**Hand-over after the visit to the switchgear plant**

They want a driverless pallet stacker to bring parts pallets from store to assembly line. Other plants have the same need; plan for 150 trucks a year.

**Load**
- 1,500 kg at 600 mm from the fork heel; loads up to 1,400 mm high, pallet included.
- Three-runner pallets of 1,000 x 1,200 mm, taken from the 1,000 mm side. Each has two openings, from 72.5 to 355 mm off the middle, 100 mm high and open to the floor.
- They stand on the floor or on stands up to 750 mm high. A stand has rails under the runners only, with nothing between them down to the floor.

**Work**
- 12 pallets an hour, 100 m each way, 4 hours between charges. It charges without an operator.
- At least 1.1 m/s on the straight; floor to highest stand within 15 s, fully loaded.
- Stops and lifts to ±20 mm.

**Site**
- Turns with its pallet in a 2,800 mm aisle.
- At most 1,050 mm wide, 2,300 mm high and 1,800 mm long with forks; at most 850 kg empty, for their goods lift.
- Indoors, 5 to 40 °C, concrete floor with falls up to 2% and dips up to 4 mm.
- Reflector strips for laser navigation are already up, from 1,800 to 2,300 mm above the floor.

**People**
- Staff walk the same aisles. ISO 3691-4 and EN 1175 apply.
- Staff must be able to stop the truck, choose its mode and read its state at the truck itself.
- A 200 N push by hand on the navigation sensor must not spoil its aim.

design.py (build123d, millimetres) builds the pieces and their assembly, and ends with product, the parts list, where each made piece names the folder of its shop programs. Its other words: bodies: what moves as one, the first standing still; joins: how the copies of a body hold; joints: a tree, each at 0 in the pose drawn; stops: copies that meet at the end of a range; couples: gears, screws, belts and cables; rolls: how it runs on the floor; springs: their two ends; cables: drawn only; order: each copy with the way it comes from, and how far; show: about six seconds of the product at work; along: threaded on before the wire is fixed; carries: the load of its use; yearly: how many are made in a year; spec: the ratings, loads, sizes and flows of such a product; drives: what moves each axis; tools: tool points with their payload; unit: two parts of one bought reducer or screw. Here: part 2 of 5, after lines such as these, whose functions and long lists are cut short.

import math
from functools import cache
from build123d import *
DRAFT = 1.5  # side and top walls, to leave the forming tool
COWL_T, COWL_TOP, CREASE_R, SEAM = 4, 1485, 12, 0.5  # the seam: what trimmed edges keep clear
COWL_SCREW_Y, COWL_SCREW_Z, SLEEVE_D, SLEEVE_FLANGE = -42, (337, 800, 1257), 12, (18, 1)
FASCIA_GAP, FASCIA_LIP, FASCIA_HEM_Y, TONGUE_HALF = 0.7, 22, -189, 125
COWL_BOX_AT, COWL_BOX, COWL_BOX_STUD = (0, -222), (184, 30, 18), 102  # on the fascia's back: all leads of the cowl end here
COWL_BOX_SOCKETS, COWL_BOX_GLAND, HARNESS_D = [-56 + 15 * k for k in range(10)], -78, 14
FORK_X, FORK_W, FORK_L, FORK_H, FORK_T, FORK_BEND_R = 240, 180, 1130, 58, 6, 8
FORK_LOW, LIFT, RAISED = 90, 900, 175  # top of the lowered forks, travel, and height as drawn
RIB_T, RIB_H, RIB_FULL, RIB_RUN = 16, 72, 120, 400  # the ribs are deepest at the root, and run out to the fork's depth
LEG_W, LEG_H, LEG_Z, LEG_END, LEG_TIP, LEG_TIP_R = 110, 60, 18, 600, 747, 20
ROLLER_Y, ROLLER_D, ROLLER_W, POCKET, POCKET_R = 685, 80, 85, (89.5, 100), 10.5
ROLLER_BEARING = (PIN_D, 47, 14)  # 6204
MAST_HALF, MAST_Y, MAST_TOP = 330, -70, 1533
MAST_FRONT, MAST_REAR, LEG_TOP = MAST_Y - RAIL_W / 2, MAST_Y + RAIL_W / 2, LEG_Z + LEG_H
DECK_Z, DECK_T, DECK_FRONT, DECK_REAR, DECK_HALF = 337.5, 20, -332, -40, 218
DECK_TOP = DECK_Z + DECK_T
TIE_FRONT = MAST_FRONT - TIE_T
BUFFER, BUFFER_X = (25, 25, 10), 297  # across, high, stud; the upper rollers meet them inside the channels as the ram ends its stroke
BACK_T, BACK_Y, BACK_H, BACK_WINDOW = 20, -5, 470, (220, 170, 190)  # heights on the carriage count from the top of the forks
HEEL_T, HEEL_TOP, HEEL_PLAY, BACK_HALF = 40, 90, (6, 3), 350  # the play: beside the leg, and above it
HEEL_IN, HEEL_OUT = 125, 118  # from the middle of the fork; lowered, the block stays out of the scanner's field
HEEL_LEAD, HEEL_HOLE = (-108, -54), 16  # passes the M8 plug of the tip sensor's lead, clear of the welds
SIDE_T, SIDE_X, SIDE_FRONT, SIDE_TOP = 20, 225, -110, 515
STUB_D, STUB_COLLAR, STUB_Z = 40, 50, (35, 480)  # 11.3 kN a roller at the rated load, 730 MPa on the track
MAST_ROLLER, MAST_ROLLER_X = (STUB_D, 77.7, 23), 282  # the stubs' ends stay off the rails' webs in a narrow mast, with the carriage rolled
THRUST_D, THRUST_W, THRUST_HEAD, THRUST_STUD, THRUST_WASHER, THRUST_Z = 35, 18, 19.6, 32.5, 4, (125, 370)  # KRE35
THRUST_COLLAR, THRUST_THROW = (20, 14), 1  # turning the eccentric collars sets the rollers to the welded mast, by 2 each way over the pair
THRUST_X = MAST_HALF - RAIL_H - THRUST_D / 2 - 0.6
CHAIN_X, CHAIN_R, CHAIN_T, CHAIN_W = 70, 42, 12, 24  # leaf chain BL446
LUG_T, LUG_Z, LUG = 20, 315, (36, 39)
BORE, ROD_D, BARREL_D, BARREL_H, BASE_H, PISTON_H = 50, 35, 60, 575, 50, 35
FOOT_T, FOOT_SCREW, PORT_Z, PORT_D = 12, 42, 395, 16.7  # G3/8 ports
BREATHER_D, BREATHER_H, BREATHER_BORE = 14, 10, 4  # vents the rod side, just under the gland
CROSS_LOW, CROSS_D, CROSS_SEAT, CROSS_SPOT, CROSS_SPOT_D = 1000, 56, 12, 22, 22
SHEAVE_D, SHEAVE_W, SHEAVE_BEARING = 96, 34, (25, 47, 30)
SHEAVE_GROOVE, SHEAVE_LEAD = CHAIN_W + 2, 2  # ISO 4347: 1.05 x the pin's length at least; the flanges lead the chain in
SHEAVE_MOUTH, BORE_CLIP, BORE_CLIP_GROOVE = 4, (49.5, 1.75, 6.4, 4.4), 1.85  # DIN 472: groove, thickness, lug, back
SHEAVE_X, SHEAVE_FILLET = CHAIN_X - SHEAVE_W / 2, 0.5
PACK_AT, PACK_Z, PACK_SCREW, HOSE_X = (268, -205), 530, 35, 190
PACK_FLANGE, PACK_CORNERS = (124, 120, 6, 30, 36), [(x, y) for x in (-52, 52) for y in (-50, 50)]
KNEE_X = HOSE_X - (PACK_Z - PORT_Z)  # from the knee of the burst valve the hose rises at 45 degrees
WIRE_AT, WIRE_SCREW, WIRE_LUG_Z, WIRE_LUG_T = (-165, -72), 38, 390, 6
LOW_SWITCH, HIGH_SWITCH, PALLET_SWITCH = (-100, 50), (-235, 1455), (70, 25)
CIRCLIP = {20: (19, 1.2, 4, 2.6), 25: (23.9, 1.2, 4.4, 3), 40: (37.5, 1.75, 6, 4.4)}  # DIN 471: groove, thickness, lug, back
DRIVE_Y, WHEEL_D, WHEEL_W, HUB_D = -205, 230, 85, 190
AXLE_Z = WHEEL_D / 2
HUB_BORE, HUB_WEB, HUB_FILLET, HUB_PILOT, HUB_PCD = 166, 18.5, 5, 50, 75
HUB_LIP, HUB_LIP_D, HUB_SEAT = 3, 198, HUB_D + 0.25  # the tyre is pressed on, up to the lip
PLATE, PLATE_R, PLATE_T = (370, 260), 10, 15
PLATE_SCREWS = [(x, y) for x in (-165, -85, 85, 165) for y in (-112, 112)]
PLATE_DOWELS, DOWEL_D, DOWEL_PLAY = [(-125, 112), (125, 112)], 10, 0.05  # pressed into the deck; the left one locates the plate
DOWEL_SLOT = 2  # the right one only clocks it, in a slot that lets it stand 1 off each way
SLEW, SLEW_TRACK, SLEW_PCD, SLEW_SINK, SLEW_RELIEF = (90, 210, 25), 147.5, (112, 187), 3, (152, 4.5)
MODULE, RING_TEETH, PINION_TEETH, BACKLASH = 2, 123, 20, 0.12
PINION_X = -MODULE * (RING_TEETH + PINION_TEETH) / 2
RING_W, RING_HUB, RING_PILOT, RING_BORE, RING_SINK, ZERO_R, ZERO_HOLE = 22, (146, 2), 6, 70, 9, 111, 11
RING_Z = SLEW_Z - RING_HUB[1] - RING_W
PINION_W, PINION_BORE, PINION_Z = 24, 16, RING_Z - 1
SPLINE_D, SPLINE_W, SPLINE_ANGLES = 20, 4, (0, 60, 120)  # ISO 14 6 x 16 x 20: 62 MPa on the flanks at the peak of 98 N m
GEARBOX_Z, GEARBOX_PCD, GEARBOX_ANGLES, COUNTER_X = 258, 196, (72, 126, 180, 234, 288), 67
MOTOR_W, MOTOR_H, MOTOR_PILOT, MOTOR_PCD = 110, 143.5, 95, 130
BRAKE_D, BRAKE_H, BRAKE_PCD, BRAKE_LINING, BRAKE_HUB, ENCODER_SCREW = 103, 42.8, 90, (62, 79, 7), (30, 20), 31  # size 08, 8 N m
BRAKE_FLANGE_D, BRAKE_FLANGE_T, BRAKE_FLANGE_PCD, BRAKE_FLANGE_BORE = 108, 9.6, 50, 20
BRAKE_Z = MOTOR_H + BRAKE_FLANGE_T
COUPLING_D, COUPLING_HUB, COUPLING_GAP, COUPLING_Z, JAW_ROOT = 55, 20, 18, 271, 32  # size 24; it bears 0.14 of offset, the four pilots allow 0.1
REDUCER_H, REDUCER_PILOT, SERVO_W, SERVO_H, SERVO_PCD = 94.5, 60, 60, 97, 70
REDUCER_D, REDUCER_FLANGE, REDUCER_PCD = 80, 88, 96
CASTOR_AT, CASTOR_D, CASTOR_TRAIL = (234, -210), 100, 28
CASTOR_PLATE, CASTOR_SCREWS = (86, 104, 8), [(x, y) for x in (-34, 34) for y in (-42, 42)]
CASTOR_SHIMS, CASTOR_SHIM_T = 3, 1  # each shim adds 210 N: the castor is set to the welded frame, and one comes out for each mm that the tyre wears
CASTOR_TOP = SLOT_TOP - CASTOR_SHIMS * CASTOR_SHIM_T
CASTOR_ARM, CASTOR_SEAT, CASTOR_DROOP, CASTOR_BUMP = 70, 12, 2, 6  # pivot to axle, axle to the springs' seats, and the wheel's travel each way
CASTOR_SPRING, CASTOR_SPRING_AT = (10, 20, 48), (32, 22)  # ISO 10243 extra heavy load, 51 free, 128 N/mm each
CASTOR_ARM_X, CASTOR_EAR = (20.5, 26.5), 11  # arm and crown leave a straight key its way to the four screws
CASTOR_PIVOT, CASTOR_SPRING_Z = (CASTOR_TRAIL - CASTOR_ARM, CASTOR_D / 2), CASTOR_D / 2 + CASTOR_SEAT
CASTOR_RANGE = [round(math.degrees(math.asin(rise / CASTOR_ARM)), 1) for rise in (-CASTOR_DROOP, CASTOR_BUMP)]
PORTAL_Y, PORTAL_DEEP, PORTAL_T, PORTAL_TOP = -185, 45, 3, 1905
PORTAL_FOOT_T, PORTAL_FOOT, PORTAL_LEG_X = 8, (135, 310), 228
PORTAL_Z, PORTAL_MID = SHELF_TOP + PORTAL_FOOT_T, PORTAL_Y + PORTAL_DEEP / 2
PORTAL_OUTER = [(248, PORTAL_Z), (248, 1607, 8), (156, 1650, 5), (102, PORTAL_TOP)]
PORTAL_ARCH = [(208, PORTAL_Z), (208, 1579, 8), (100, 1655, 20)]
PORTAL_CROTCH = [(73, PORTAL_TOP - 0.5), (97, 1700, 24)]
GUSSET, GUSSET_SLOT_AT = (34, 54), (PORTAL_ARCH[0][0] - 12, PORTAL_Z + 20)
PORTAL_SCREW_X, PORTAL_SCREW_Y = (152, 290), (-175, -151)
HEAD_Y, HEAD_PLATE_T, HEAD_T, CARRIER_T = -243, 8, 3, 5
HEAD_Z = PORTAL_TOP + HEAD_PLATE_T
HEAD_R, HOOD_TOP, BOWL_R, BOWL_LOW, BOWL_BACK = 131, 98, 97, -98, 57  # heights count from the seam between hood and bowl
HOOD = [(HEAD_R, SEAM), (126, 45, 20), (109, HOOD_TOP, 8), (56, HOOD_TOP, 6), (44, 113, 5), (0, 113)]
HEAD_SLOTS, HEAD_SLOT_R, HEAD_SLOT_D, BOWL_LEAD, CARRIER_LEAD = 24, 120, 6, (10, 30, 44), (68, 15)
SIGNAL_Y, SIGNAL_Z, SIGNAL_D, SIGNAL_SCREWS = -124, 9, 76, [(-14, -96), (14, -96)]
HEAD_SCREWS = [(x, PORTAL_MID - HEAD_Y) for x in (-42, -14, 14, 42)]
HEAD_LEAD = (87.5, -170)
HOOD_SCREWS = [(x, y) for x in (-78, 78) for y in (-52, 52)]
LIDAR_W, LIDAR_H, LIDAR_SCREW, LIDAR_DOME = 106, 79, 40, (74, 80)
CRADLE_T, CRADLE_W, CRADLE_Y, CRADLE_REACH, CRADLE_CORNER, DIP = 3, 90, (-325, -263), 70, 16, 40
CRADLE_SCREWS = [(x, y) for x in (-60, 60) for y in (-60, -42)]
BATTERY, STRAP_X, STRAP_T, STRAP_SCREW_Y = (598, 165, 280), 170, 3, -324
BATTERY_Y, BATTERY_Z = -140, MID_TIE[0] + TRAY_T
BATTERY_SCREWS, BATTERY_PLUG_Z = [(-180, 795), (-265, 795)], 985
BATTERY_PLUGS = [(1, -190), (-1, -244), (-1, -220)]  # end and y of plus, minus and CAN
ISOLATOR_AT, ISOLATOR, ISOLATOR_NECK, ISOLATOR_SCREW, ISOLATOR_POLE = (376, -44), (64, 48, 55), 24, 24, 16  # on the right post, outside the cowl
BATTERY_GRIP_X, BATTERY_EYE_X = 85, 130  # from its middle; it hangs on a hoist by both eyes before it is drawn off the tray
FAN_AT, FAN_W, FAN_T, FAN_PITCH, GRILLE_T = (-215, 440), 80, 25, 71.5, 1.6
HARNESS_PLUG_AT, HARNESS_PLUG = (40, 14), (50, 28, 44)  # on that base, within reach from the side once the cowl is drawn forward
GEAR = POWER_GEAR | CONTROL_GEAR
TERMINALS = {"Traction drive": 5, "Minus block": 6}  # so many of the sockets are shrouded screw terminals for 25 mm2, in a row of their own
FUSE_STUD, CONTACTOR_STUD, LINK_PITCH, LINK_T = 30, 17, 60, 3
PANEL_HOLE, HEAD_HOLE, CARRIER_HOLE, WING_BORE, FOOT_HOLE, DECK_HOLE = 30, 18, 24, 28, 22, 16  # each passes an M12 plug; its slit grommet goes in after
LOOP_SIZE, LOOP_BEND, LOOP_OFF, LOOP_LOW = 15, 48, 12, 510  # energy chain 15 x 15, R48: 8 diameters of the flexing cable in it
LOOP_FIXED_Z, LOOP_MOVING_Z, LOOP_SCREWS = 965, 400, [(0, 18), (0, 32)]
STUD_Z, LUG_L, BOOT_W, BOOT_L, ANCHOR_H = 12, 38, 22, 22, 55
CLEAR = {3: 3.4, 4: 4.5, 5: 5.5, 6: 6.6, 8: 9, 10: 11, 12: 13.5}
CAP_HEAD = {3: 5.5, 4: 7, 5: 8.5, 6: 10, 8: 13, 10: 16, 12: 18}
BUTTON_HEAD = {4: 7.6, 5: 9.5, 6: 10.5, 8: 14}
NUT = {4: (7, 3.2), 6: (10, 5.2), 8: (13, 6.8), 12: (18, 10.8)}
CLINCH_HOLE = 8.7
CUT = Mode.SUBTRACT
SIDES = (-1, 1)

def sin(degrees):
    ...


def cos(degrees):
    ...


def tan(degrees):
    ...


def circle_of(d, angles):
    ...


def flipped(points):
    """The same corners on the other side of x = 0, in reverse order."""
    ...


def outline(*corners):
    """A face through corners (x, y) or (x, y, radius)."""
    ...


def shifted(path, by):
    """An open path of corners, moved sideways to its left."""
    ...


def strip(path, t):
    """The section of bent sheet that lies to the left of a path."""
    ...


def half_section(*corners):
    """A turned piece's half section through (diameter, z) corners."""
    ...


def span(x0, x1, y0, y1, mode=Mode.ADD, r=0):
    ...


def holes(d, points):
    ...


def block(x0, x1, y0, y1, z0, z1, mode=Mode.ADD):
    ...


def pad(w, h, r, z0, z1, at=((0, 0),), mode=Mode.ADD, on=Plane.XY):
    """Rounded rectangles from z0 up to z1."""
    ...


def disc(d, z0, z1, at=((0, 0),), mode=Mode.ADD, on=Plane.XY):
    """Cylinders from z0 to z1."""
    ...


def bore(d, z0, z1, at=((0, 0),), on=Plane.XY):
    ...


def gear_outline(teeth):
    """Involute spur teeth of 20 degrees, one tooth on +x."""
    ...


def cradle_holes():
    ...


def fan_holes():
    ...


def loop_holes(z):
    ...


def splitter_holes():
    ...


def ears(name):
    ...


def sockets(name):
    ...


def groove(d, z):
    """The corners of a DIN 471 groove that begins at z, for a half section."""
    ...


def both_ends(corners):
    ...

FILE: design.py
@cache
def make_carriage_plate():
    inner, edge = FORK_X - HEEL_IN, BACK_HALF
    right = [(inner, -FORK_H), (inner, HEEL_TOP), (edge, HEEL_TOP), (edge, BACK_H, 15)]
    with BuildPart() as plate:
        with BuildSketch():
            add(outline(*right, *flipped(right)))
            with Locations((0, BACK_WINDOW[2])):
                RectangleRounded(*BACK_WINDOW[:2], 30, mode=CUT)
            holes(THRUST_COLLAR[0] + 0.05, [(s * THRUST_X, z) for s in SIDES for z in THRUST_Z])
            holes(12, [PALLET_SWITCH])
            holes(4, loop_holes(LOOP_MOVING_Z))
            holes(6, splitter_holes())
        extrude(amount=BACK_T)
    return plate.part


@cache
def make_heel_block():
    """Straddles the leg, and takes the fork's moment of 4.4 kN m into the side of the carriage; the land over the notch backs the top weld."""
    half = LEG_W / 2 + HEEL_PLAY[0]
    notch = [(half, LEG_TOP + HEEL_PLAY[1] - FORK_LOW, 5), (half, -RIB_H)]
    with BuildPart() as heel:
        with BuildSketch():
            add(outline(*notch, (HEEL_OUT, -RIB_H), (HEEL_OUT, HEEL_TOP), (-HEEL_IN, HEEL_TOP), (-HEEL_IN, -RIB_H), *flipped(notch)))
            holes(HEEL_HOLE, [HEEL_LEAD])
        extrude(amount=HEEL_T)
    return heel.part


@cache
def make_carriage_side():
    bottom = LEG_TOP - FORK_LOW  # lands on the leg as the lower stop
    with BuildPart() as side:
        with BuildSketch():
            add(outline((BACK_Y, bottom), (BACK_Y, SIDE_TOP), (SIDE_FRONT, SIDE_TOP, 10), (SIDE_FRONT, bottom, 10)))
            holes(STUB_D + 0.5, [(MAST_Y, z) for z in STUB_Z])
        extrude(amount=SIDE_T)
    return side.part


def stub_corners():
    d, seat = STUB_D - 0.02, MAST_ROLLER_X - SIDE_X - SIDE_T
    end = seat + MAST_ROLLER[2] + 5.5
    spigot = [(0, 4 - SIDE_T), (STUB_D - 2, 4 - SIDE_T), (STUB_D, 5 - SIDE_T), (STUB_D, 0), (STUB_COLLAR, 0)]
    return spigot, [(STUB_COLLAR, seat), (d, seat), *groove(d, seat + MAST_ROLLER[2]), (d, end - 1), (d - 2, end), (0, end)]


@cache
def make_roller_stub():
    spigot, journal = stub_corners()
    with BuildPart() as stub:
        revolve(half_section(*spigot, *journal), Axis.Z)
    return stub.part


@cache
def make_chain_lug():
    w, deep = LUG
    with BuildPart() as lug:
        with BuildSketch():
            add(outline((-w / 2, BACK_Y), (-w / 2, BACK_Y - deep, 10), (w / 2, BACK_Y - deep, 10), (w / 2, BACK_Y)))
            holes(13, [(0, MAST_Y + CHAIN_R)])
        extrude(amount=LUG_T)
    return lug.part


@cache
def make_wire_lug():
    with BuildPart() as lug:
        with BuildSketch():
            add(outline((-12, BACK_Y), (-12, WIRE_AT[1] - 12, 10), (12, WIRE_AT[1] - 12, 10), (12, BACK_Y)))
            holes(CLEAR[6], [(0, WIRE_AT[1])])
        extrude(amount=WIRE_LUG_T)
    return lug.part


def crosshead_corners():
    d, end = SHEAVE_BEARING[0] - 0.02, SHEAVE_X + SHEAVE_BEARING[2] + 4.5
    return [(CROSS_D, SHEAVE_X - 8), (CROSS_D - 4, SHEAVE_X - 6), (32, SHEAVE_X - 6), (32, SHEAVE_X), (d, SHEAVE_X), *groove(d, SHEAVE_X + SHEAVE_BEARING[2]), (d, end - 1), (d - 2, end), (0, end)]


@cache
def make_crosshead():
    with BuildPart() as head:
        revolve(half_section(*both_ends(crosshead_corners())), Axis.Z)
        bore(ROD_D + 0.1, CROSS_SEAT, CROSS_D, on=Plane.XZ)
        bore(CLEAR[12], -CROSS_D, CROSS_D, on=Plane.XZ)
        bore(CROSS_SPOT_D, -CROSS_D, -CROSS_SPOT, on=Plane.XZ)
    return head.part


SHEAVE_LIP, SHEAVE_TREAD, SHEAVE_SEAT = 43, 2 * CHAIN_R - CHAIN_T, SHEAVE_BEARING[1] - 0.02  # N7


@cache
def make_chain_wheel():
    """The chain's plates run on the tread, which is induction hardened; the bearing seat is ground afterwards."""
    seat, deep, mouth, flange = SHEAVE_SEAT, SHEAVE_BEARING[2], -SHEAVE_MOUTH, (SHEAVE_W - SHEAVE_GROOVE) / 2
    clip = [(seat, 0), (BORE_CLIP[0], 0), (BORE_CLIP[0], -BORE_CLIP_GROOVE), (seat, -BORE_CLIP_GROOVE)]
    inside = [(SHEAVE_LIP, SHEAVE_W), (SHEAVE_LIP, deep), (seat, deep), *clip, (seat, mouth + 0.5), (seat + 1, mouth)]
    near = [(SHEAVE_D, flange - SHEAVE_LEAD), (SHEAVE_D - 2 * SHEAVE_LEAD, flange), (SHEAVE_TREAD, flange, SHEAVE_FILLET)]
    tread = [*near, *[(d, SHEAVE_W - z, *r) for d, z, *r in reversed(near)]]
    with BuildPart() as wheel:
        revolve(half_section(*inside, (SHEAVE_D - 1, mouth), (SHEAVE_D, mouth + 0.5), *tread, (SHEAVE_D, SHEAVE_W - 0.5), (SHEAVE_D - 1, SHEAVE_W)), Axis.Z)
    return wheel.part


# ---- Steered drive
SLEW_ANGLES, HUB_ANGLES = range(15, 360, 30), range(30, 360, 60)
CORNER_ANGLES, CROSS_ANGLES, BRAKE_ANGLES = range(45, 360, 90), range(0, 360, 90), range(90, 360, 120)


def reducer_holes():
    return [(PINION_X + x, y) for x, y in circle_of(REDUCER_PCD, CORNER_ANGLES)]


@cache
def make_drive_plate():
    with BuildPart() as plate:
        with BuildSketch():
            RectangleRounded(*PLATE, PLATE_R)
            holes(MOTOR_PILOT + 0.05, [(0, 0)])
            holes(REDUCER_PILOT + 0.05, [(PINION_X, 0)])
            holes(CLEAR[12], PLATE_SCREWS)
            holes(DOWEL_D + DOWEL_PLAY, PLATE_DOWELS[:1])
            with Locations(PLATE_DOWELS[1]):
                SlotCenterToCenter(DOWEL_SLOT, DOWEL_D + DOWEL_PLAY, mode=CUT)
            holes(8, circle_of(SLEW_PCD[1], SLEW_ANGLES) + circle_of(MOTOR_PCD, CORNER_ANGLES) + [(ZERO_R, 0)])
            holes(6, reducer_holes())
        extrude(amount=PLATE_T)
        bore(SLEW[1] + 0.05, 0, SLEW_SINK)
        bore(SLEW_RELIEF[0], 0, SLEW_RELIEF[1])
    return plate.part


def ring_gear_corners():
    hub, top, pilot = RING_W + RING_HUB[1], RING_W + RING_HUB[1] + RING_PILOT, SLEW[0] - 0.04
    return [(RING_HUB[0], RING_W), (RING_HUB[0], hub), (pilot, hub), (pilot, top - 1), (pilot - 2, top)]


@cache
def make_ring_gear():
    """Its teeth are induction hardened to bear 750 MPa rated and 1200 at the peak, and run in open-gear grease."""
    corners = ring_gear_corners()
    with BuildPart() as gear:
        extrude(gear_outline(RING_TEETH), RING_W)
        revolve(half_section((0, RING_W), *corners, (0, corners[-1][1])), Axis.Z)
        bore(RING_BORE + 0.05, 0, 40)
        chamfer(gear.edges().filter_by(GeomType.CIRCLE).group_by(Axis.Z)[0].sort_by(SortBy.LENGTH)[-1], 0.5)
        bore(CLEAR[8], 0, 40, circle_of(SLEW_PCD[0], SLEW_ANGLES))
        bore(14, 0, RING_SINK, circle_of(SLEW_PCD[0], SLEW_ANGLES))
        bore(10, 0, 40, circle_of(GEARBOX_PCD, GEARBOX_ANGLES))
        bore(ZERO_HOLE, 0, 40, [(ZERO_R, 0)])  # the zero switch finds this hole
    return gear.part


@cache
def make_pinion():
    with BuildPart() as pinion:
        extrude(gear_outline(PINION_TEETH), PINION_W)
        with BuildSketch():
            Circle((PINION_BORE + 0.02) / 2)
            for angle in SPLINE_ANGLES:
                RectangleRounded(SPLINE_D + 0.4, SPLINE_W + 0.02, 0.5, rotation=angle)
        extrude(amount=PINION_W, mode=CUT)
    return pinion.part


@cache
def make_brake_flange():
    """The ground steel face that the brake's disc runs on; its screws lie inside the lining."""
    with BuildPart() as flange:
        disc(BRAKE_FLANGE_D, 0, BRAKE_FLANGE_T)
        bore(BRAKE_FLANGE_BORE, 0, BRAKE_FLANGE_T)
        bore(5, 0, BRAKE_FLANGE_T, circle_of(BRAKE_PCD, BRAKE_ANGLES))
        with Locations(*[(x, y, BRAKE_FLANGE_T) for x, y in circle_of(BRAKE_FLANGE_PCD, CROSS_ANGLES)]):
            CounterSinkHole(CLEAR[5] / 2, 1.12 * 5, counter_sink_angle=90)
    return flange.part


@cache
def make_castor_shim():
    with BuildPart() as shim:
        with BuildSketch():
            RectangleRounded(*CASTOR_PLATE)
            holes(CLEAR[8], CASTOR_SCREWS)
        extrude(amount=CASTOR_SHIM_T)
    return shim.part


@cache
def make_wheel_hub():
    dish = [(HUB_BORE + 2, WHEEL_W), (HUB_BORE, WHEEL_W - 1), (HUB_BORE, HUB_WEB, HUB_FILLET), (HUB_PILOT + 2, HUB_WEB), (HUB_PILOT + 0.05, HUB_WEB - 1), (HUB_PILOT + 0.05, -HUB_LIP)]
    with BuildPart() as hub:
        lip = [(HUB_LIP_D - 2, -HUB_LIP), (HUB_LIP_D, 1 - HUB_LIP), (HUB_LIP_D, 0)]
        revolve(half_section(*lip, (HUB_SEAT, 0), (HUB_SEAT, WHEEL_W - 1), (HUB_SEAT - 2, WHEEL_W), *dish), Axis.Z)
        bore(CLEAR[10], -HUB_LIP, HUB_WEB, circle_of(HUB_PCD, HUB_ANGLES))
    return hub.part


# ---- Portal and sensor head
PORTAL_INNER = PORTAL_DEEP - 2 * PORTAL_T


@cache
def make_portal_face():
    x, (wide, high) = PORTAL_ARCH[0][0], GUSSET
    arch = [(x - wide, PORTAL_Z), (x, PORTAL_Z + high), *PORTAL_ARCH[1:]]
    right = [*arch[::-1], *PORTAL_OUTER, (PORTAL_CROTCH[0][0], PORTAL_TOP), PORTAL_CROTCH[1]]
    with BuildPart() as face:
        with BuildSketch():
            add(outline(*right, *flipped(right)))
            for side in SIDES:
                with Locations((side * GUSSET_SLOT_AT[0], GUSSET_SLOT_AT[1])):
                    SlotOverall(26, 6, rotation=side * math.degrees(math.atan2(high, wide)), mode=CUT)
        extrude(amount=PORTAL_T)
    return face.part


def portal_wall(path):
    with BuildPart() as wall:
        extrude(strip(path, PORTAL_T), PORTAL_INNER / 2, both=True)
    return wall.part


@cache
def make_portal_side():
    return portal_wall(PORTAL_OUTER)


@cache
def make_portal_arch():
    return portal_wall([*flipped(PORTAL_ARCH)[::-1], *PORTAL_ARCH[::-1]])


@cache
def make_portal_crotch():
    return portal_wall([*PORTAL_CROTCH, *flipped(PORTAL_CROTCH)])


@cache
def make_portal_foot():
    with BuildPart() as foot:
        with BuildSketch():
            span(*PORTAL_FOOT, FASCIA_HEM_Y + 1, TIE_FRONT - 1, r=5)
            holes(CLEAR[8], [(x, y) for x in PORTAL_SCREW_X for y in PORTAL_SCREW_Y])
            holes(FOOT_HOLE, [(PORTAL_LEG_X, HEAD_LEAD[1])])
        extrude(amount=PORTAL_FOOT_T)
    return foot.part


@cache
def make_head_plate():
    with BuildPart() as plate:
        with BuildSketch():
            span(-PORTAL_OUTER[-1][0], PORTAL_OUTER[-1][0], PORTAL_Y, PORTAL_Y + PORTAL_DEEP)
            holes(6, [(x, HEAD_Y + y) for x, y in HEAD_SCREWS])
            holes(HEAD_HOLE, [(s * HEAD_LEAD[0], HEAD_LEAD[1]) for s in SIDES])
        extrude(amount=HEAD_PLATE_T)
    return plate.part


def turned_body(path, inset, more):
    """The solid within a half outline that begins at the rim and ends on the axis, carried on past the rim."""
    rim, next_corner = Vector(*path[0]), Vector(*path[1][:2])
    start = rim + (rim - next_corner).normalized() * more
    corners = shifted([(start.X, start.Y), *path[1:]], math.copysign(inset, path[-1][1]))
    with BuildPart() as body:
        revolve(Plane.XZ * outline(*corners, (0, corners[0][1])), Axis.Z)
    return body.part


def hood_body(inset=0, more=0):
    return turned_body(HOOD, inset, more)


def bowl_body(inset=0, more=0):
    back = Plane((0, BOWL_BACK, 0), x_dir=(1, 0, 0), z_dir=(0, cos(2 * DRAFT), -sin(2 * DRAFT)))
    with BuildPart() as body:
        add(turned_body([(HEAD_R, -SEAM), (BOWL_R, BOWL_LOW, 8), (0, BOWL_LOW)], inset, more))
        split(bisect_by=back.offset(-inset), keep=Keep.BOTTOM)  # clear of the portal
        fillet([e for e in body.faces().filter_by(back).edges() if e.center().Z < -5], 7 - inset)
    return body.part


def head_slots():
    return circle_of(2 * HEAD_SLOT_R, [360 * (k + 0.5) / HEAD_SLOTS for k in range(HEAD_SLOTS)])


@cache
def make_head_hood():
    with BuildPart() as hood:
        add(hood_body())
        add(hood_body(HEAD_T, 5), mode=CUT)
        bore(LIDAR_DOME[0] + 2, 0, 120)
        bore(HEAD_SLOT_D, 30, 120, head_slots())
        bore(CLEAR[5], 0, 120, HOOD_SCREWS)
        bore(SIGNAL_D + 2, 100, 140, [(0, SIGNAL_Z)], Plane.XZ)
        block(-SIGNAL_D / 2 - 1, SIGNAL_D / 2 + 1, -140, -100, -1, SIGNAL_Z, CUT)
    return hood.part


@cache
def make_head_bowl():
    with BuildPart() as bowl:
        add(bowl_body())
        add(bowl_body(HEAD_T, 5), mode=CUT)
        bore(CLEAR[5], BOWL_LOW, BOWL_LOW + HEAD_T, CRADLE_SCREWS)
        pad(*BOWL_LEAD[1:], 10, BOWL_LOW, BOWL_LOW + HEAD_T, [(0, BOWL_LEAD[0])], CUT)  # leads of camera and spotlight
        bore(SIGNAL_D + 2, 100, 140, [(0, SIGNAL_Z)], Plane.XZ)
    return bowl.part


def lidar_holes():
    return [(a * LIDAR_SCREW, b * LIDAR_SCREW) for a in SIDES for b in SIDES]


@cache
def make_head_carrier():
    with BuildPart() as plate:
        with BuildSketch():
            Circle(HEAD_R - HEAD_T - 1.5)
            span(-SIGNAL_D / 2 - 2, SIGNAL_D / 2 + 2, -HEAD_R - 20, SIGNAL_Y + 16, CUT, 4)
            holes(CLEAR[6], HEAD_SCREWS)
            holes(CLEAR[5], lidar_holes())
            holes(5, HOOD_SCREWS + CRADLE_SCREWS + SIGNAL_SCREWS)
            holes(HEAD_HOLE, [(s * HEAD_LEAD[0], HEAD_LEAD[1] - HEAD_Y) for s in SIDES])
            holes(CARRIER_HOLE, [CARRIER_LEAD])
        extrude(amount=CARRIER_T)
    return plate.part


@cache
def make_right_cradle():
    top, half, (front, rear) = HEAD_Z + BOWL_LOW, CRADLE_W / 2, CRADLE_Y
    corner = outline((CRADLE_REACH - CRADLE_CORNER, front), (CRADLE_REACH, front), (CRADLE_REACH, front + CRADLE_CORNER))
    with BuildPart() as cradle:
        extrude(Plane.XZ.offset(-rear - 40) * strip([(CRADLE_REACH, top), (half, top, 2 * CRADLE_T), (half, 1640)], CRADLE_T), 150)
        ear = outline((rear, top + 1), (rear, 1765, 30), (-246, 1700, 15), (-296, 1656, 15), (-358, 1712, 12), (front, 1752, 30), (front, top + 1))
        extrude(Plane.YZ * ear, CRADLE_REACH + 1, both=True, mode=Mode.INTERSECT)
        extrude(Plane.XY.offset(top) * corner, -CRADLE_T, mode=CUT)  # keeps the flange under the bowl
        bore(CLEAR[5], half, half + CRADLE_T, cradle_holes(), Plane.YZ)
        bore(CLEAR[5], top - CRADLE_T, top, [(x, HEAD_Y + y) for x, y in CRADLE_SCREWS])
    return cradle.part


@cache
def make_left_cradle():
    with BuildPart() as cradle:
        add(mirror(make_right_cradle(), Plane.YZ, mode=Mode.PRIVATE))
    return cradle.part


# ---- Standard parts
def hex_socket(d, top):
    extrude(Plane.XY.offset(top) * outline(*circle_of(0.9 * d, range(0, 360, 60))), -0.4 * d, mode=CUT)


def shank(d, length):
    return [(0, -length), (d - 1, -length), (d, 0.5 - length)]


@cache
def make_cap_screw(d, length):
    with BuildPart() as screw:
        revolve(half_section(*shank(d, length), (d, 0), (CAP_HEAD[d], 0), (CAP_HEAD[d], 0.9 * d), (0.9 * CAP_HEAD[d], d), (0, d)), Axis.Z)
        hex_socket(d, d)
    return screw.part


@cache
def make_button_screw(d, length):
    head = BUTTON_HEAD[d]
    with BuildPart() as screw:
        revolve(half_section(*shank(d, length), (d, 0), (head, 0), (head, 0.08 * d), (0.85 * head, 0.3 * d), (0.45 * head, 0.55 * d), (0, 0.55 * d)), Axis.Z)
        hex_socket(0.75 * d, 0.55 * d)
    return screw.part


@cache
def make_flat_screw(d, length):
    with BuildPart() as screw:
        revolve(half_section(*shank(d, length), (d, -0.62 * d), (2.24 * d, 0), (0, 0)), Axis.Z)
        hex_socket(0.75 * d, 0)
    return screw.part


@cache
def make_set_screw(d, length):
    with BuildPart() as screw:
        revolve(half_section(*shank(d, length), (d, 0), (0, 0)), Axis.Z)
        hex_socket(0.6 * d, 0)
    return screw.part

@cache
def make_nut(d, high=None, flats=None):
    with BuildPart() as nut:
        with BuildSketch():
            RegularPolygon((flats or NUT[d][0]) / 2, 6, major_radius=False)
            Circle(d / 2, mode=CUT)
        extrude(amount=high or NUT[d][1])
    return nut.part


@cache
def make_lock_nut(d):
    flats, high = NUT[d]
    with BuildPart() as nut:
        add(make_nut(d))
        revolve(half_section((d, high), (0.94 * flats, high), (0.8 * flats, high + 1.8), (d, high + 1.8)), Axis.Z)  # the nylon ring
    return nut.part


@cache
def make_dome_nut():
    with BuildPart() as nut:
        add(make_nut(8, 6.4))
        revolve(half_section((8, 6.4), (12.3, 6.4), (12.3, 16, 5.5), (0, 16), (0, 12), (8, 12)), Axis.Z)
    return nut.part


@cache
def make_ring(inside, outside, high, z=0):
    with BuildPart() as ring:
        disc(outside, z, z + high)
        bore(inside, z, z + high)
    return ring.part


@cache
def make_clinch_nut():
    with BuildPart() as nut:
        revolve(half_section((6, -0.9), (CLINCH_HOLE, -0.9), (CLINCH_HOLE, 0), (11, 0), (11, 4), (6, 4)), Axis.Z)
    return nut.part


@cache
def make_weld_stud():
    with BuildPart() as stud:
        revolve(half_section(*shank(4, 12), (4, -1), (5.5, -1), (5.5, 0), (0, 0)), Axis.Z)
    return stud.part


@cache
def make_dowel():
    with BuildPart() as dowel:
        disc(DOWEL_D + 0.01, 0, 30)  # m6
        chamfer(dowel.edges().filter_by(GeomType.CIRCLE), 0.6)
    return dowel.part


def key_shape(w, length, x, z, mode=Mode.ADD):
    """A DIN 6885 key, or its seat, from x outward."""
    with BuildSketch(Plane.YZ.offset(x), mode=Mode.PRIVATE) as face:
        with Locations((0, z)):
            SlotOverall(length, w, rotation=90)
    extrude(Plane.YZ.offset(x) * face.sketch_local, w, dir=(1, 0, 0), mode=mode)


@cache
def make_key(w, length):
    with BuildPart() as key:
        key_shape(w, length, 0, 0)
    return key.part


@cache
def make_circlip(d):
    floor, t, lug, back = CIRCLIP[d]
    with BuildPart() as clip:
        with BuildSketch():
            with Locations((0, 0.2 * back)):
                Circle(floor / 2 + 0.8 * back)
            span(-1.4 * lug, 1.4 * lug, -floor / 2 - lug + 1, -floor / 3)
            Circle(floor / 2, mode=CUT)
            span(-lug / 2, lug / 2, -d, 0, CUT)
        extrude(amount=t)
    return clip.part


@cache
def make_bore_circlip():
    floor, t, lug, back = BORE_CLIP
    with BuildPart() as clip:
        with BuildSketch():
            Circle(floor / 2)
            with Locations((0, -0.2 * back)):
                Circle(floor / 2 - 0.8 * back, mode=CUT)
            span(-1.4 * lug, 1.4 * lug, 2 - floor / 2, lug - floor / 2)
            span(-lug / 2, lug / 2, -floor, 0, CUT)
        extrude(amount=-t)
    return clip.part


@cache
def make_grommet(hole, t):
    corners = [(hole - 4, -2), (hole + 4, -2, 1), (hole + 4, 0), (hole, 0)]
    with BuildPart() as grommet:
        revolve(half_section(*corners, *[(d, t - z, *r) for d, z, *r in reversed(corners)]), Axis.Z)
    return grommet.part


@cache
def make_cowl_sleeve():
    """Takes the screw's preload past the plastic. It stands on the post, round the clinch nut: 54 mm2, 93 MPa at 5 kN."""
    flange, t = SLEEVE_FLANGE
    with BuildPart() as sleeve:
        revolve(half_section((6.2, -COWL_T), (SLEEVE_D, -COWL_T), (SLEEVE_D, 0), (flange, 0), (flange, t), (6.2, t)), Axis.Z)
    return sleeve.part


@cache
def make_shaft_seal():
    shaft, seat, _ = AXLE_BEARING
    cup = [(seat, 0), (seat, 8), (seat - 4, 8), (seat - 4, 2), (shaft + 5, 2)]
    with BuildPart() as seal:  # the lip presses on the shaft
        revolve(half_section(*cup, (shaft + 3, 7), (shaft - 0.6, 6), (shaft + 2, 0)), Axis.Z)
    return seal.part


def race(size):
    return size[0] + 0.32 * (size[1] - size[0])


@cache
def make_inner_ring(size):
    return make_ring(size[0], race(size), size[2])


@cache
def make_outer_ring(size):
    (_, outside, wide), seal = size, race(size) + 0.1
    track = (outside + seal) / 2
    with BuildPart() as ring:
        revolve(half_section((seal, 0.4), (track, 0.4), (track, 0), (outside, 0), (outside, wide), (track, wide), (track, wide - 0.4), (seal, wide - 0.4)), Axis.Z)
    return ring.part


# ---- Bought units: running gear
@cache
def make_load_roller():
    half, (_, seat, deep) = ROLLER_W / 2, ROLLER_BEARING
    corners = [(41, half - deep), (seat - 0.02, half - deep), (seat - 0.02, half), (ROLLER_D, half, 4)]  # N7
    with BuildPart() as roller:
        revolve(half_section(*[(d, -z, *r) for d, z, *r in reversed(corners)], *corners), Axis.Z)
    return roller.part


@cache
def make_drive_tyre():
    band = HUB_SEAT - 0.08  # sold with a bore of 190, so 0.25 tight; drawn as the hub stretches it
    with BuildPart() as tyre:
        revolve(half_section((band, 1), (band + 2, 0), (WHEEL_D, 0, 6), (WHEEL_D, WHEEL_W, 6), (band, WHEEL_W)), Axis.Z)
    return tyre.part


def castor_race(gap):
    return [(50 + gap, CASTOR_TOP - 14), (58 + gap, CASTOR_TOP - 18), (50 + gap, CASTOR_TOP - 22), (50 + gap, CASTOR_TOP - 24 - gap), (0, CASTOR_TOP - 24 - gap)]


def castor_springs():
    return [(s * CASTOR_SPRING_AT[0], CASTOR_SPRING_AT[1]) for s in SIDES]


@cache
def make_castor_plate():
    with BuildPart() as plate:
        pad(*CASTOR_PLATE, CASTOR_TOP - 8, CASTOR_TOP)
        bore(CLEAR[8], 0, CASTOR_TOP, CASTOR_SCREWS)
        revolve(half_section((0, CASTOR_TOP - 8), (50, CASTOR_TOP - 8), *castor_race(0)), Axis.Z)
    return plate.part


@cache
def make_castor_fork():
    (y, z), (inner, outer), (seat_x, seat_y), (droop, bump) = CASTOR_PIVOT, CASTOR_ARM_X, CASTOR_SPRING_AT, CASTOR_RANGE
    crown, post, race = CASTOR_SPRING_Z + CASTOR_SPRING[2], inner - 0.2, CASTOR_TOP - 32
    with BuildPart() as fork:
        revolve(half_section((0, crown), (50, crown), (50, race - 8), (74, race), (74, CASTOR_TOP - 10), (50.2, CASTOR_TOP - 10), *castor_race(0.2)), Axis.Z)
        pad(2 * (seat_x + CASTOR_EAR), 4 * CASTOR_EAR, 4, crown, crown + 12, [(0, seat_y - CASTOR_EAR)])
        extrude(Plane.YZ * outline((y - 14, z - 20), (y + 14, z - 20), (y + 14, crown, 10), (0, crown), (0, crown + 20), (y - 14, crown + 20, 20)), post, both=True)
        disc(12, -outer, outer, [CASTOR_PIVOT], on=Plane.YZ)
        block(-outer, outer, y - 14, y + 16, z - 20, z - CASTOR_SEAT / cos(droop) + 16 * tan(droop))  # the arm's lower stop
        disc(9, z + CASTOR_SEAT / cos(bump) + (seat_y - y + 4.5) * tan(bump), crown, castor_springs())  # they guide the springs, and are its upper stop
    return fork.part


@cache
def make_castor_arm():
    (y, z), (inner, outer), (seat_x, seat_y) = CASTOR_PIVOT, CASTOR_ARM_X, CASTOR_SPRING_AT
    with BuildPart() as arm:
        disc(15, -inner, inner, [(CASTOR_TRAIL, z)], on=Plane.YZ)
        for side in SIDES:
            pad(CASTOR_ARM + 2 * CASTOR_SEAT, 2 * CASTOR_SEAT, 8, side * inner, side * outer, [(y + CASTOR_ARM / 2, z)], on=Plane.YZ)
            block(side * inner, side * (seat_x + CASTOR_EAR), seat_y - CASTOR_EAR, seat_y + CASTOR_EAR, z, CASTOR_SPRING_Z)
        bore(12.1, -outer, outer, [CASTOR_PIVOT], Plane.YZ)
    return arm.part


@cache
def make_castor_wheel():
    with BuildPart() as wheel:
        revolve(half_section((15.1, -20), (CASTOR_D, -20, 5), (CASTOR_D, 20, 5), (15.1, 20)), Axis.Z)
    return wheel.part


@cache
def make_thrust_stud():
    cheek = (THRUST_HEAD - THRUST_W) / 2 - 0.1
    with BuildPart() as stud:
        head = [(27.6, 0), (27.6, cheek), (20, cheek), (20, THRUST_HEAD - cheek), (27.6, THRUST_HEAD - cheek), (27.6, THRUST_HEAD), (0, THRUST_HEAD)]
        revolve(half_section(*shank(16, THRUST_STUD), (16, 0), *head), Axis.Z)
        disc(THRUST_COLLAR[0], -THRUST_COLLAR[1], 0, [(0, -THRUST_THROW)])
        hex_socket(10, THRUST_HEAD)
    return stud.part


# ---- Bought units: steered drive
def slew_track(gap):
    middle = SLEW[2] / 2
    return [(SLEW_TRACK + gap, z) if k != 2 else (SLEW_TRACK + gap + 14, z) for k, z in enumerate((0, middle - 7, middle, middle + 7, SLEW[2]))]


@cache
def make_slew_outer():
    with BuildPart() as ring:
        revolve(half_section(*slew_track(0.1), (SLEW[1] - 2, SLEW[2]), (SLEW[1], SLEW[2] - 1), (SLEW[1], 0)), Axis.Z)
        bore(CLEAR[8], 0, SLEW[2], circle_of(SLEW_PCD[1], SLEW_ANGLES))
        bore(14, 0, 8.6, circle_of(SLEW_PCD[1], SLEW_ANGLES))
    return ring.part


@cache
def make_slew_inner():
    with BuildPart() as ring:
        revolve(half_section(*slew_track(-0.1), (SLEW[0], SLEW[2]), (SLEW[0], 0)), Axis.Z)
        bore(8, 0, SLEW[2], circle_of(SLEW_PCD[0], SLEW_ANGLES))
    return ring.part


AXLE = Plane.YZ.shift_origin((0, 0, AXLE_Z))
HUB_FACE, AXLE_BEARING, AXLE_BEARINGS = HUB_WEB - WHEEL_W / 2, (45, 75, 20), (6, 28)  # taper roller bearings 32009


@cache
def make_gearbox_housing():
    with BuildPart() as housing:
        disc(220, GEARBOX_Z, RING_Z)
        disc(RING_BORE, RING_Z, RING_Z + 36)
        disc(120, 234, GEARBOX_Z + 8, [(COUNTER_X, 0)])
        disc(70, 234, GEARBOX_Z)
        pad(56, 84, 16, AXLE_Z + 30, 236, [(75, 0)])
        revolve(AXLE * half_section((0, -6), (96, -6), (96, 47, 6), (176, 47, 5), (176, 104, 20), (0, 104)), Axis(AXLE.origin, AXLE.z_dir))
        bore(160, 53, 96, on=AXLE)
        bore(AXLE_BEARING[1], -6, 53, on=AXLE)
        bore(26, AXLE_Z + 50, 240, [(COUNTER_X, 0)])
        bore(110, 239, 257, [(COUNTER_X, 0)])
        bore(30.1, 239, RING_Z + 36)
        bore(COUPLING_D + 5, COUPLING_Z - 1, RING_Z + 36)
        bore(CLEAR[10], GEARBOX_Z, RING_Z, circle_of(GEARBOX_PCD, GEARBOX_ANGLES))
    return housing.part


@cache
def make_gearbox_output():
    with BuildPart() as axle:
        disc(HUB_PILOT, HUB_FACE - 16, HUB_FACE)
        disc(100, HUB_FACE, HUB_FACE + 16)
        disc(AXLE_BEARING[0], HUB_FACE + 16, 94)
        revolve(half_section((0, 82), (110, 82), (112, 76), (154, 78.5), (154, 92), (0, 92)), Axis.Z)  # crown wheel, 49 teeth
        bore(10, HUB_FACE, HUB_FACE + 16, circle_of(HUB_PCD, HUB_ANGLES))
    return axle.part


@cache
def make_gearbox_countershaft():
    with BuildPart() as shaft:  # bevel pinion of 7 teeth below, helical wheel of 64 above
        revolve(half_section((0, AXLE_Z + 57), (16.5, AXLE_Z + 57), (21.5, AXLE_Z + 77), (21.5, AXLE_Z + 82), (25.9, AXLE_Z + 82), (25.9, 239.1), (106.6, 239.1), (106.6, 256.9), (0, 256.9)), Axis.Z)
    return shaft.part


@cache
def make_gearbox_input():
    top = COUPLING_Z + COUPLING_HUB
    with BuildPart() as shaft:  # helical pinion of 16 teeth
        revolve(half_section((0, 239.1), (26.4, 239.1), (26.4, GEARBOX_Z), (30, GEARBOX_Z), (30, COUPLING_Z), (19, COUPLING_Z), (19, top - 0.5), (18, top), (0, top)), Axis.Z)
        key_shape(6, 18, 6, COUPLING_Z + COUPLING_HUB / 2, CUT)
    return shaft.part


def servo_case(w, high, pcd, screw, pilot, core, shaft, foot):
    """A square servo motor with its flange on z = 0."""
    pad(w, w, w / 14, 0, high)
    revolve(half_section((0, -3), (pilot - 1.6, -3), (pilot, -2.2), (pilot, 0), (0, 0)), Axis.Z)
    pad(0.3 * w, 0.3 * w, screw, foot, high, circle_of(pcd + 0.42 * w - 2.6 * screw, CORNER_ANGLES), CUT)
    bore(CLEAR[screw], 0, foot, circle_of(pcd, CORNER_ANGLES))
    bore(core + 1, 14, high - 16)
    bore(shaft + 0.1, -3, 14)


@cache
def make_traction_motor():
    with BuildPart() as motor:
        servo_case(MOTOR_W, MOTOR_H, MOTOR_PCD, 8, MOTOR_PILOT, 56, 19, 12)
        bore(14.1, 20, MOTOR_H)
        block(-25, 25, -MOTOR_W / 2 - 22, -MOTOR_W / 2, 100, 135)
        bore(5, MOTOR_H - 12, MOTOR_H, circle_of(BRAKE_FLANGE_PCD, CROSS_ANGLES))
    return motor.part


@cache
def make_traction_rotor():
    top = BRAKE_Z + BRAKE_H + 10
    with BuildPart() as rotor:
        revolve(half_section(*shank(19, 45), (19, 14.1), (56, 14.1), (56, MOTOR_H - 16.1), (14, MOTOR_H - 16.1), (14, top - 0.5), (13, top), (0, top)), Axis.Z)
        key_shape(6, 25, 6, -18, CUT)
        key_shape(5, 16, 4, BRAKE_Z + BRAKE_HUB[1] / 2, CUT)
    return rotor.part


HUB_GRIP = Plane.XZ.shift_origin((0, 0, COUPLING_HUB / 2))  # the lower hub lies on its shoulder; the upper one hangs by a set screw


def coupling_jaws(angles, z0, z1):
    """Sectors of 30 degrees."""
    for angle in angles:
        jaw = outline((JAW_ROOT / 2, z0), (COUPLING_D / 2, z0), (COUPLING_D / 2, z1), (JAW_ROOT / 2, z1))
        revolve(Rot(0, 0, angle - 15) * (Plane.XZ * jaw), Axis.Z, 30)


@cache
def make_coupling_hub():
    with BuildPart() as hub:
        revolve(half_section((20, 0), (COUPLING_D, 0), (COUPLING_D, COUPLING_HUB), (19.02, COUPLING_HUB), (19.02, 0.5)), Axis.Z)
        coupling_jaws((30, 150, 270), COUPLING_HUB, COUPLING_HUB + COUPLING_GAP - 2)
        block(0, 12.3, -3, 3, 0, COUPLING_HUB, CUT)
        bore(5, 0, COUPLING_D / 2, on=HUB_GRIP)
    return hub.part


@cache
def make_coupling_spider():
    with BuildPart() as spider:
        disc(JAW_ROOT, 0, COUPLING_GAP)
        coupling_jaws(range(0, 360, 60), 0, COUPLING_GAP)
        bore(27, 0, COUPLING_GAP)
    return spider.part


@cache
def make_brake_body():
    inside, armature = BRAKE_HUB[0] + 2, BRAKE_LINING[2] + 0.2
    gap = [(BRAKE_D, armature + 5.5), (BRAKE_D - 4, armature + 5.5), (BRAKE_D - 4, armature + 6.5), (BRAKE_D, armature + 6.5)]
    with BuildPart() as brake:
        revolve(half_section((inside, armature), (BRAKE_D, armature), *gap, (BRAKE_D, BRAKE_H, 1), (inside, BRAKE_H)), Axis.Z)
        disc(9, 0, armature, circle_of(BRAKE_PCD, BRAKE_ANGLES))
        for x, y in circle_of(BRAKE_PCD, (0, 180)):  # two release screws draw the armature off, so that a dead truck can be pushed
            with BuildSketch(Plane.XY.offset(BRAKE_H)):
                with Locations((x, y)):
                    RegularPolygon(4, 6, major_radius=False)
            extrude(amount=3.5)
        bore(CLEAR[5], 0, BRAKE_H, circle_of(BRAKE_PCD, BRAKE_ANGLES))
        bore(4, BRAKE_H - 10, BRAKE_H, [(s * ENCODER_SCREW, 0) for s in SIDES])
    return brake.part


@cache
def make_brake_disc():
    (inside, outside, t), (hub, long) = BRAKE_LINING, BRAKE_HUB
    with BuildPart() as rotor:
        revolve(half_section((14.02, 0.6), (inside, 0.6), (inside, 0.1), (outside, 0.1), (outside, t + 0.1), (hub, t + 0.1), (hub, long), (14.02, long)), Axis.Z)
        block(0, 9.3, -2.5, 2.5, 0, long, CUT)
    return rotor.part


@cache
def make_encoder():
    with BuildPart() as encoder:
        disc(50, 0, 28)
        fillet(encoder.edges().group_by(Axis.Z)[-1], 3)
        pad(2 * ENCODER_SCREW + 10, 12, 5, 0, 3)
        bore(24, 0, 12)
        bore(CLEAR[4], 0, 3, [(s * ENCODER_SCREW, 0) for s in SIDES])
    return encoder.part


@cache
def make_reducer_case():
    with BuildPart() as case:
        revolve(half_section((0, -35), (REDUCER_PILOT - 2, -35), (REDUCER_PILOT, -34), (REDUCER_PILOT, 0), (REDUCER_D, 0), (REDUCER_D, REDUCER_H - 20, 3), (0, REDUCER_H - 20)), Axis.Z)
        pad(REDUCER_FLANGE, REDUCER_FLANGE, 10, 0, 10)
        pad(SERVO_W, SERVO_W, 4, REDUCER_H - 20, REDUCER_H)
        bore(25.1, -35, 12)
        bore(64, 12, 62)
        bore(26.1, 62, REDUCER_H)
        bore(50.05, REDUCER_H - 3.5, REDUCER_H)
        bore(CLEAR[6], 0, 10, circle_of(REDUCER_PCD, CORNER_ANGLES))
        bore(5, REDUCER_H - 12, REDUCER_H, circle_of(SERVO_PCD, CORNER_ANGLES))
    return case.part


SHAFT_END, SHOULDER = PINION_Z + 0.5 - DECK_Z, PINION_Z + PINION_W - DECK_Z


@cache
def make_reducer_output():
    with BuildPart() as carrier:
        with BuildSketch(Plane.XY.offset(SHAFT_END)):
            for angle in SPLINE_ANGLES:
                Rectangle(SPLINE_D, SPLINE_W, rotation=angle)
            Circle(SPLINE_D / 2, mode=Mode.INTERSECT)
            Circle(PINION_BORE / 2)
        extrude(amount=SHOULDER - SHAFT_END)
        revolve(half_section((SPLINE_D - 2, SHAFT_END), (SPLINE_D + 2, SHAFT_END), (SPLINE_D + 2, SHAFT_END + 2)), Axis.Z, mode=CUT)  # lead-in
        revolve(half_section((0, SHOULDER), (25, SHOULDER), (25, 12.1), (63, 12.1), (63, 45), (0, 45)), Axis.Z)
        bore(6, SHAFT_END, SHAFT_END + 17)
    return carrier.part


@cache
def make_reducer_input():
    with BuildPart() as sun:
        revolve(half_section((0, 45.2), (34, 45.2), (34, 61.9), (26, 61.9), (26, REDUCER_H - 5), (14.02, REDUCER_H - 5), (14.02, REDUCER_H - 31), (0, REDUCER_H - 31)), Axis.Z)
        block(0, 9.3, -2.5, 2.5, REDUCER_H - 31, REDUCER_H, CUT)
    return sun.part


@cache
def make_steering_motor():
    with BuildPart() as motor:
        servo_case(SERVO_W, SERVO_H, SERVO_PCD, 5, 50, 28, 14, 7)
        for z in (62, 84):
            block(-10, 10, -SERVO_W / 2 - 10, -SERVO_W / 2, z - 8, z + 8)
    return motor.part


@cache
def make_steering_rotor():
    with BuildPart() as rotor:
        revolve(half_section((0, -30), (14, -30), (14, 14.1), (28, 14.1), (28, SERVO_H - 16.1), (0, SERVO_H - 16.1)), Axis.Z)
        key_shape(5, 16, 4, -19, CUT)
    return rotor.part


# ---- Bought units: lift
PORT = Plane.YZ.shift_origin((0, 0, PORT_Z - DECK_TOP))
ROD_TOP = CROSS_LOW - CROSS_SEAT - DECK_TOP
KNEE = Plane((0, 0, KNEE_X - 32), x_dir=(0, 1, 0), z_dir=(cos(45), 0, sin(45)))


@cache
def make_cylinder_barrel():
    gland = BASE_H + PISTON_H + LIFT / 2
    with BuildPart() as barrel:
        pad(2 * FOOT_SCREW + 26, BARREL_D, 12, 0, FOOT_T)
        disc(BARREL_D, FOOT_T, BARREL_H)
        chamfer(barrel.edges().group_by(Axis.Z)[-1], 2)
        disc(28, 20, 32, on=PORT)
        disc(BREATHER_D, BORE / 2, BARREL_D / 2 + BREATHER_H, [(0, gland)], on=Plane.XZ)
        bore(BORE, BASE_H, gland)
        bore(ROD_D + 0.1, BASE_H, BARREL_H)
        bore(BREATHER_BORE, (ROD_D + BORE) / 4, BARREL_D / 2 + BREATHER_H, [(0, gland)], Plane.XZ)
        bore(PORT_D, 19, 32, on=PORT)
        bore(8, -4, 19, on=PORT)
        bore(8, PORT_Z - DECK_TOP, BASE_H)
        bore(CLEAR[10], 0, FOOT_T, [(s * FOOT_SCREW, 0) for s in SIDES])
    return barrel.part


@cache
def make_cylinder_rod():
    with BuildPart() as rod:
        disc(BORE - 0.1, BASE_H, BASE_H + PISTON_H)
        disc(ROD_D, BASE_H + PISTON_H, ROD_TOP)
        chamfer(rod.edges().group_by(Axis.Z)[-1], 1)
        bore(12, ROD_TOP - 24, ROD_TOP)
    return rod.part


@cache
def make_burst_valve():
    with BuildPart() as valve:
        add(make_nut(8, 16, 22))
        disc(PORT_D, -11, 0)
        disc(14, 16, KNEE.origin.Z)
        with Locations(KNEE):
            Sphere(8)
        disc(14, 0, 14, on=KNEE)
        disc(20, 14, 40, on=KNEE)  # the hose's ferrule
        bore(8, -11, KNEE.origin.Z + 2)
        bore(7, -2, 40, on=KNEE)
    return valve.part


@cache
def make_hose_elbow():
    reach = PACK_AT[0] - 62 - HOSE_X
    with BuildPart() as elbow:
        disc(PORT_D, -11, 0)
        block(-11, 11, -11, 11, 0, reach + 11)
        disc(20, 11, 42, [(0, reach)], on=Plane.XZ)
        bore(8, -11, reach)
        bore(8, -4, 42, [(0, reach)], Plane.XZ)
    return elbow.part


@cache
def make_pack_block():
    with BuildPart() as manifold:
        block(-62, 62, -60, 60, -30, 30)
        disc(34, 60, 100, [(-18, 0)], on=Plane.XZ)  # proportional lowering valve
        disc(22, 60, 80, [(28, 0)], on=Plane.XZ)  # relief valve
        bore(10, 44, 62, [(s * PACK_SCREW, 0) for s in SIDES], Plane.YZ)
        bore(PORT_D, -62, -49, [(-15, 0)], Plane.YZ)
        bore(CLEAR[6], -30, 30, PACK_CORNERS)
    return manifold.part


@cache
def make_pack_motor():
    with BuildPart() as motor:
        revolve(half_section((0, 30), (116, 30), (116, 45), (112, 45), (112, 185, 8), (0, 185)), Axis.Z)
        disc(14, -66, -40, [(-25, 75), (-25, 135)], on=Plane.YZ)
        pad(*PACK_FLANGE)
        bore(CLEAR[6], 30, 36, PACK_CORNERS)
    return motor.part


@cache
def make_pack_tank():
    with BuildPart() as tank:
        pad(120, 140, 12, -165, -30, [(0, -4)])
        fillet(tank.edges().group_by(Axis.Z)[0], 8)
        pad(114, 134, 9, -160, -33, [(0, -4)], CUT)  # 1.7 l; the full stroke takes 0.9
        disc(14, -50, -32, PACK_CORNERS)
        bore(6, -46, -30, PACK_CORNERS)
        disc(60, -110, -32)  # gear pump
        block(-78, -59, -60, -40, -70, -50)
        disc(26, -70, -22, [(-78, -50)])  # filler and breather
    return tank.part


@cache
def make_chain_anchor():
    with BuildPart() as anchor:
        disc(12, -45, 20)
        block(-14, 14, -8, 8, 20, ANCHOR_H)
        for x in (-9, -3, 3, 9):  # takes the chain's leaves
            block(x - 1.1, x + 1.1, -8, 8, ANCHOR_H - 18, ANCHOR_H, CUT)
        disc(5, -16, 16, [(0, ANCHOR_H - 8)], on=Plane.YZ)
    return anchor.part


@cache
def make_buffer():
    d, high, stud = BUFFER
    with BuildPart() as buffer:
        revolve(half_section(*shank(6, stud), (6, 0), (d, 0), (d, high, 2), (0, high)), Axis.Z)
    return buffer.part


@cache
def make_wire_encoder():
    with BuildPart() as encoder:
        pad(2 * WIRE_SCREW + 16, 30, 6, 0, 4)
        pad(58, 58, 8, 0, 62)
        disc(12, 62, 76)
        disc(38, 29, 46, [(0, 38)], on=Plane.XZ)
        bore(CLEAR[6], 0, 4, [(s * WIRE_SCREW, 0) for s in SIDES])
    return encoder.part


@cache
def make_wire_end():
    with BuildPart() as end:
        revolve(half_section((0, -22), (3, -22), (5, -6), (11, -6), (11, 0), (6, 0), (6, 14), (0, 14)), Axis.Z)
    return end.part


@cache
def make_sensor(d, length):
    """A threaded sensor, its face on z = 0."""
    with BuildPart() as sensor:
        disc(d, 0, length)
        chamfer(sensor.edges().filter_by(GeomType.CIRCLE), 0.6)
    return sensor.part


@cache
def make_splitter():
    with BuildPart() as box:
        pad(50, 60, 4, 0, 22)
        bore(CLEAR[6], 0, 22, [(0, s * 20) for s in SIDES])
    return box.part


# ---- Bought units: electrics
def studs(name):
    return [(s * (FUSE_STUD if name == "Fuse holder" else CONTACTOR_STUD), STUD_Z) for s in SIDES]


@cache
def make_gear(name):
    """A panel unit with its keyed sockets, or its two M8 studs."""
    _, _, w, h, deep, count = GEAR[name]
    with BuildPart() as unit:
        pad(w, h + 24, 3, 0, 3)
        pad(w, h, 3, 3, deep)
        bore(CLEAR[4], 0, 3, ears(name))
        if count:
            for k, at in enumerate(sockets(name)):
                wide = 16 if k < TERMINALS.get(name, 0) else 12
                pad(wide, wide + 2, 2, deep, deep + 8, [at])
                bore(wide - 4, deep + 5, deep + 8, [at])
        else:
            disc(8, deep, deep + 20, studs(name))
            pad(14, 12, 2, deep, deep + 8, [(0, -24)])
        if h >= 120:  # cooling ribs
            clear = sockets(name)[-1][1] + h / 2 + 25
            pad(5, h - clear - 10, 1, deep - 8, deep, [(x, clear / 2 - 5) for x in range(12 - w // 2, w // 2 - 8, 12)], CUT)
    return unit.part


@cache
def make_harness_socket():
    (x, y), (w, h, _), deep = HARNESS_PLUG_AT, HARNESS_PLUG, GEAR["Harness socket"][4]
    with BuildPart() as socket:
        add(make_gear("Harness socket"))
        pad(w, h, 4, deep, deep + 12, [(x, y)])
        pad(w - 8, h - 8, 2, deep + 2, deep + 12, [(x, y)], CUT)
        pad(2, 10, 0.5, deep, deep + 26, [(x + s * (w / 2 + 1.2), y) for s in SIDES])  # the locking lever
    return socket.part


@cache
def make_harness_plug():
    w, h, high = HARNESS_PLUG
    with BuildPart() as hood:
        pad(w, h, 4, 0, high)
        chamfer(hood.edges().group_by(Axis.Z)[-1], 2)
        pad(w - 8.2, h - 8.2, 2, -9, 0)
        disc(HARNESS_D + 8, high, high + 14)  # the gland
    return hood.part


@cache
def make_cowl_box():
    w, h, deep = COWL_BOX
    with BuildPart() as box:
        pad(2 * COWL_BOX_STUD + 16, 18, 4, 0, 3)
        pad(w, h, 3, 0, deep)
        pad(12, 14, 2, deep, deep + 8, [(x, 0) for x in COWL_BOX_SOCKETS])
        bore(8, deep + 5, deep + 8, [(x, 0) for x in COWL_BOX_SOCKETS])
        disc(HARNESS_D + 8, deep, deep + 14, [(COWL_BOX_GLAND, 0)])
        bore(6, 0, 3, [(s * COWL_BOX_STUD, 0) for s in SIDES])
    return box.part


@cache
def make_cable_lug(stud=8):
    with BuildPart() as lug:
        pad(16, 30, 4, 0, LINK_T, [(0, -6)])
        disc(11, 19, LUG_L, [(0, 5.5)], on=Plane.XZ)
        bore(stud + 0.4, 0, LINK_T)
    return lug.part


@cache
def make_fused_lug():
    with BuildPart() as lug:
        add(make_cable_lug())
        pad(16, LUG_L - BOOT_L, 3, 0, 24, [(0, -(LUG_L + BOOT_L) / 2)])  # the fuse, under its cap
    return lug.part


@cache
def make_stud_boot():
    """Is pushed on to the stud, and covers nut, washer and lug as far as the lug's sleeve."""
    half, room = BOOT_W / 2, 11.5
    with BuildPart() as boot:
        extrude(outline((-half, 0.5 - BOOT_L), (half, 0.5 - BOOT_L), (half, half, 8), (-half, half, 8)), room + 1.5)
        disc(13, room, 22)
        fillet(boot.edges().group_by(Axis.Z)[-1], 3)
        extrude(outline((2 - half, -BOOT_L), (half - 2, -BOOT_L), (half - 2, half - 1.5, 4), (2 - half, half - 1.5, 4)), room, mode=CUT)
        bore(7.8, room, 20.5)
    return boot.part


@cache
def make_loop_bracket():
    """Takes the last link of the energy chain, and grips its cable."""
    with BuildPart() as bracket:
        pad(22, 50, 3, 0, 3, [(0, 15)])
        block(-11, 11, -10, 10, 3, 2 * LOOP_OFF - 1)
        block(-8, 8, -10, 10, LOOP_OFF - 8, LOOP_OFF + 8, CUT)
        bore(CLEAR[4], 0, 3, LOOP_SCREWS)
    return bracket.part


@cache
def make_standoff(d, length, stud):
    with BuildPart() as standoff:
        add(make_nut(d, length, {3: 5.5, 5: 8}[d]))
        disc(d, -stud, length - 2.5 * d)
    return standoff.part


def battery_end(side):
    return MAST_HALF - BATTERY[0] * (side < 0)


@cache
def make_battery():
    (w, deep, high), left = BATTERY, battery_end(-1)
    with BuildPart() as battery:
        block(left, MAST_HALF, BATTERY_Y - deep, BATTERY_Y, 0, high)
        fillet(battery.edges(), 5)
        for end, y in BATTERY_PLUGS:
            disc(18, battery_end(end), battery_end(end) + 8 * end, [(y, BATTERY_PLUG_Z - BATTERY_Z)], on=Plane.YZ)
        bore(8, MAST_HALF - 15, MAST_HALF, [(y, z - BATTERY_Z) for y, z in BATTERY_SCREWS], Plane.YZ)
        for side in SIDES:
            x, front = left + w / 2 + side * BATTERY_GRIP_X, BATTERY_Y - deep
            pad(16, 40, 5, 80, 210, [(x, front - 15)])  # handles
            pad(26, 100, 8, x - 8, x + 8, [(front - 13, 145)], CUT, Plane.YZ)
            eye = [(left + w / 2 + side * BATTERY_EYE_X, high + 12)]
            disc(40, deep / 2 - BATTERY_Y - 4, deep / 2 - BATTERY_Y + 4, eye, on=Plane.XZ)  # lifting eyes
            bore(22, deep / 2 - BATTERY_Y - 4, deep / 2 - BATTERY_Y + 4, eye, Plane.XZ)
    return battery.part


@cache
def make_isolator_body():
    """Its mounting face is on z = 0."""
    w, deep, high = ISOLATOR
    poles = [(s * ISOLATOR_POLE, 0) for s in SIDES]
    with BuildPart() as body:
        pad(w, deep, 6, -high, 0)
        disc(ISOLATOR_NECK, 0, 12)
        chamfer(body.edges().group_by(Axis.Z)[-1], 1)
        bore(12.1, -10, 12)
        disc(20, -high - 15, -high, poles)  # shrouded terminals
        bore(12, -high - 15, -high - 12, poles)
        bore(5, -12, 0, [(s * ISOLATOR_SCREW, 0) for s in SIDES])
    return body.part


@cache
def make_isolator_key():
    with BuildPart() as key:
        disc(12, -10, 20)
        pad(44, 17, 5, -4, 4, [(0, 22)], on=Plane.XZ)
    return key.part


@cache
def make_fan():
    with BuildPart() as fan:
        pad(FAN_W, FAN_W, 5, 0, FAN_T)
        bore(FAN_W - 4, 0, FAN_T)
        disc(32, 0, FAN_T)
        with PolarLocations(27, 7):
            with Locations(Pos(0, 0, FAN_T / 2) * Rot(45, 0, 0)):
                Box(25, 22, 1.2)
        bore(CLEAR[4], 0, FAN_T, fan_holes())
    return fan.part
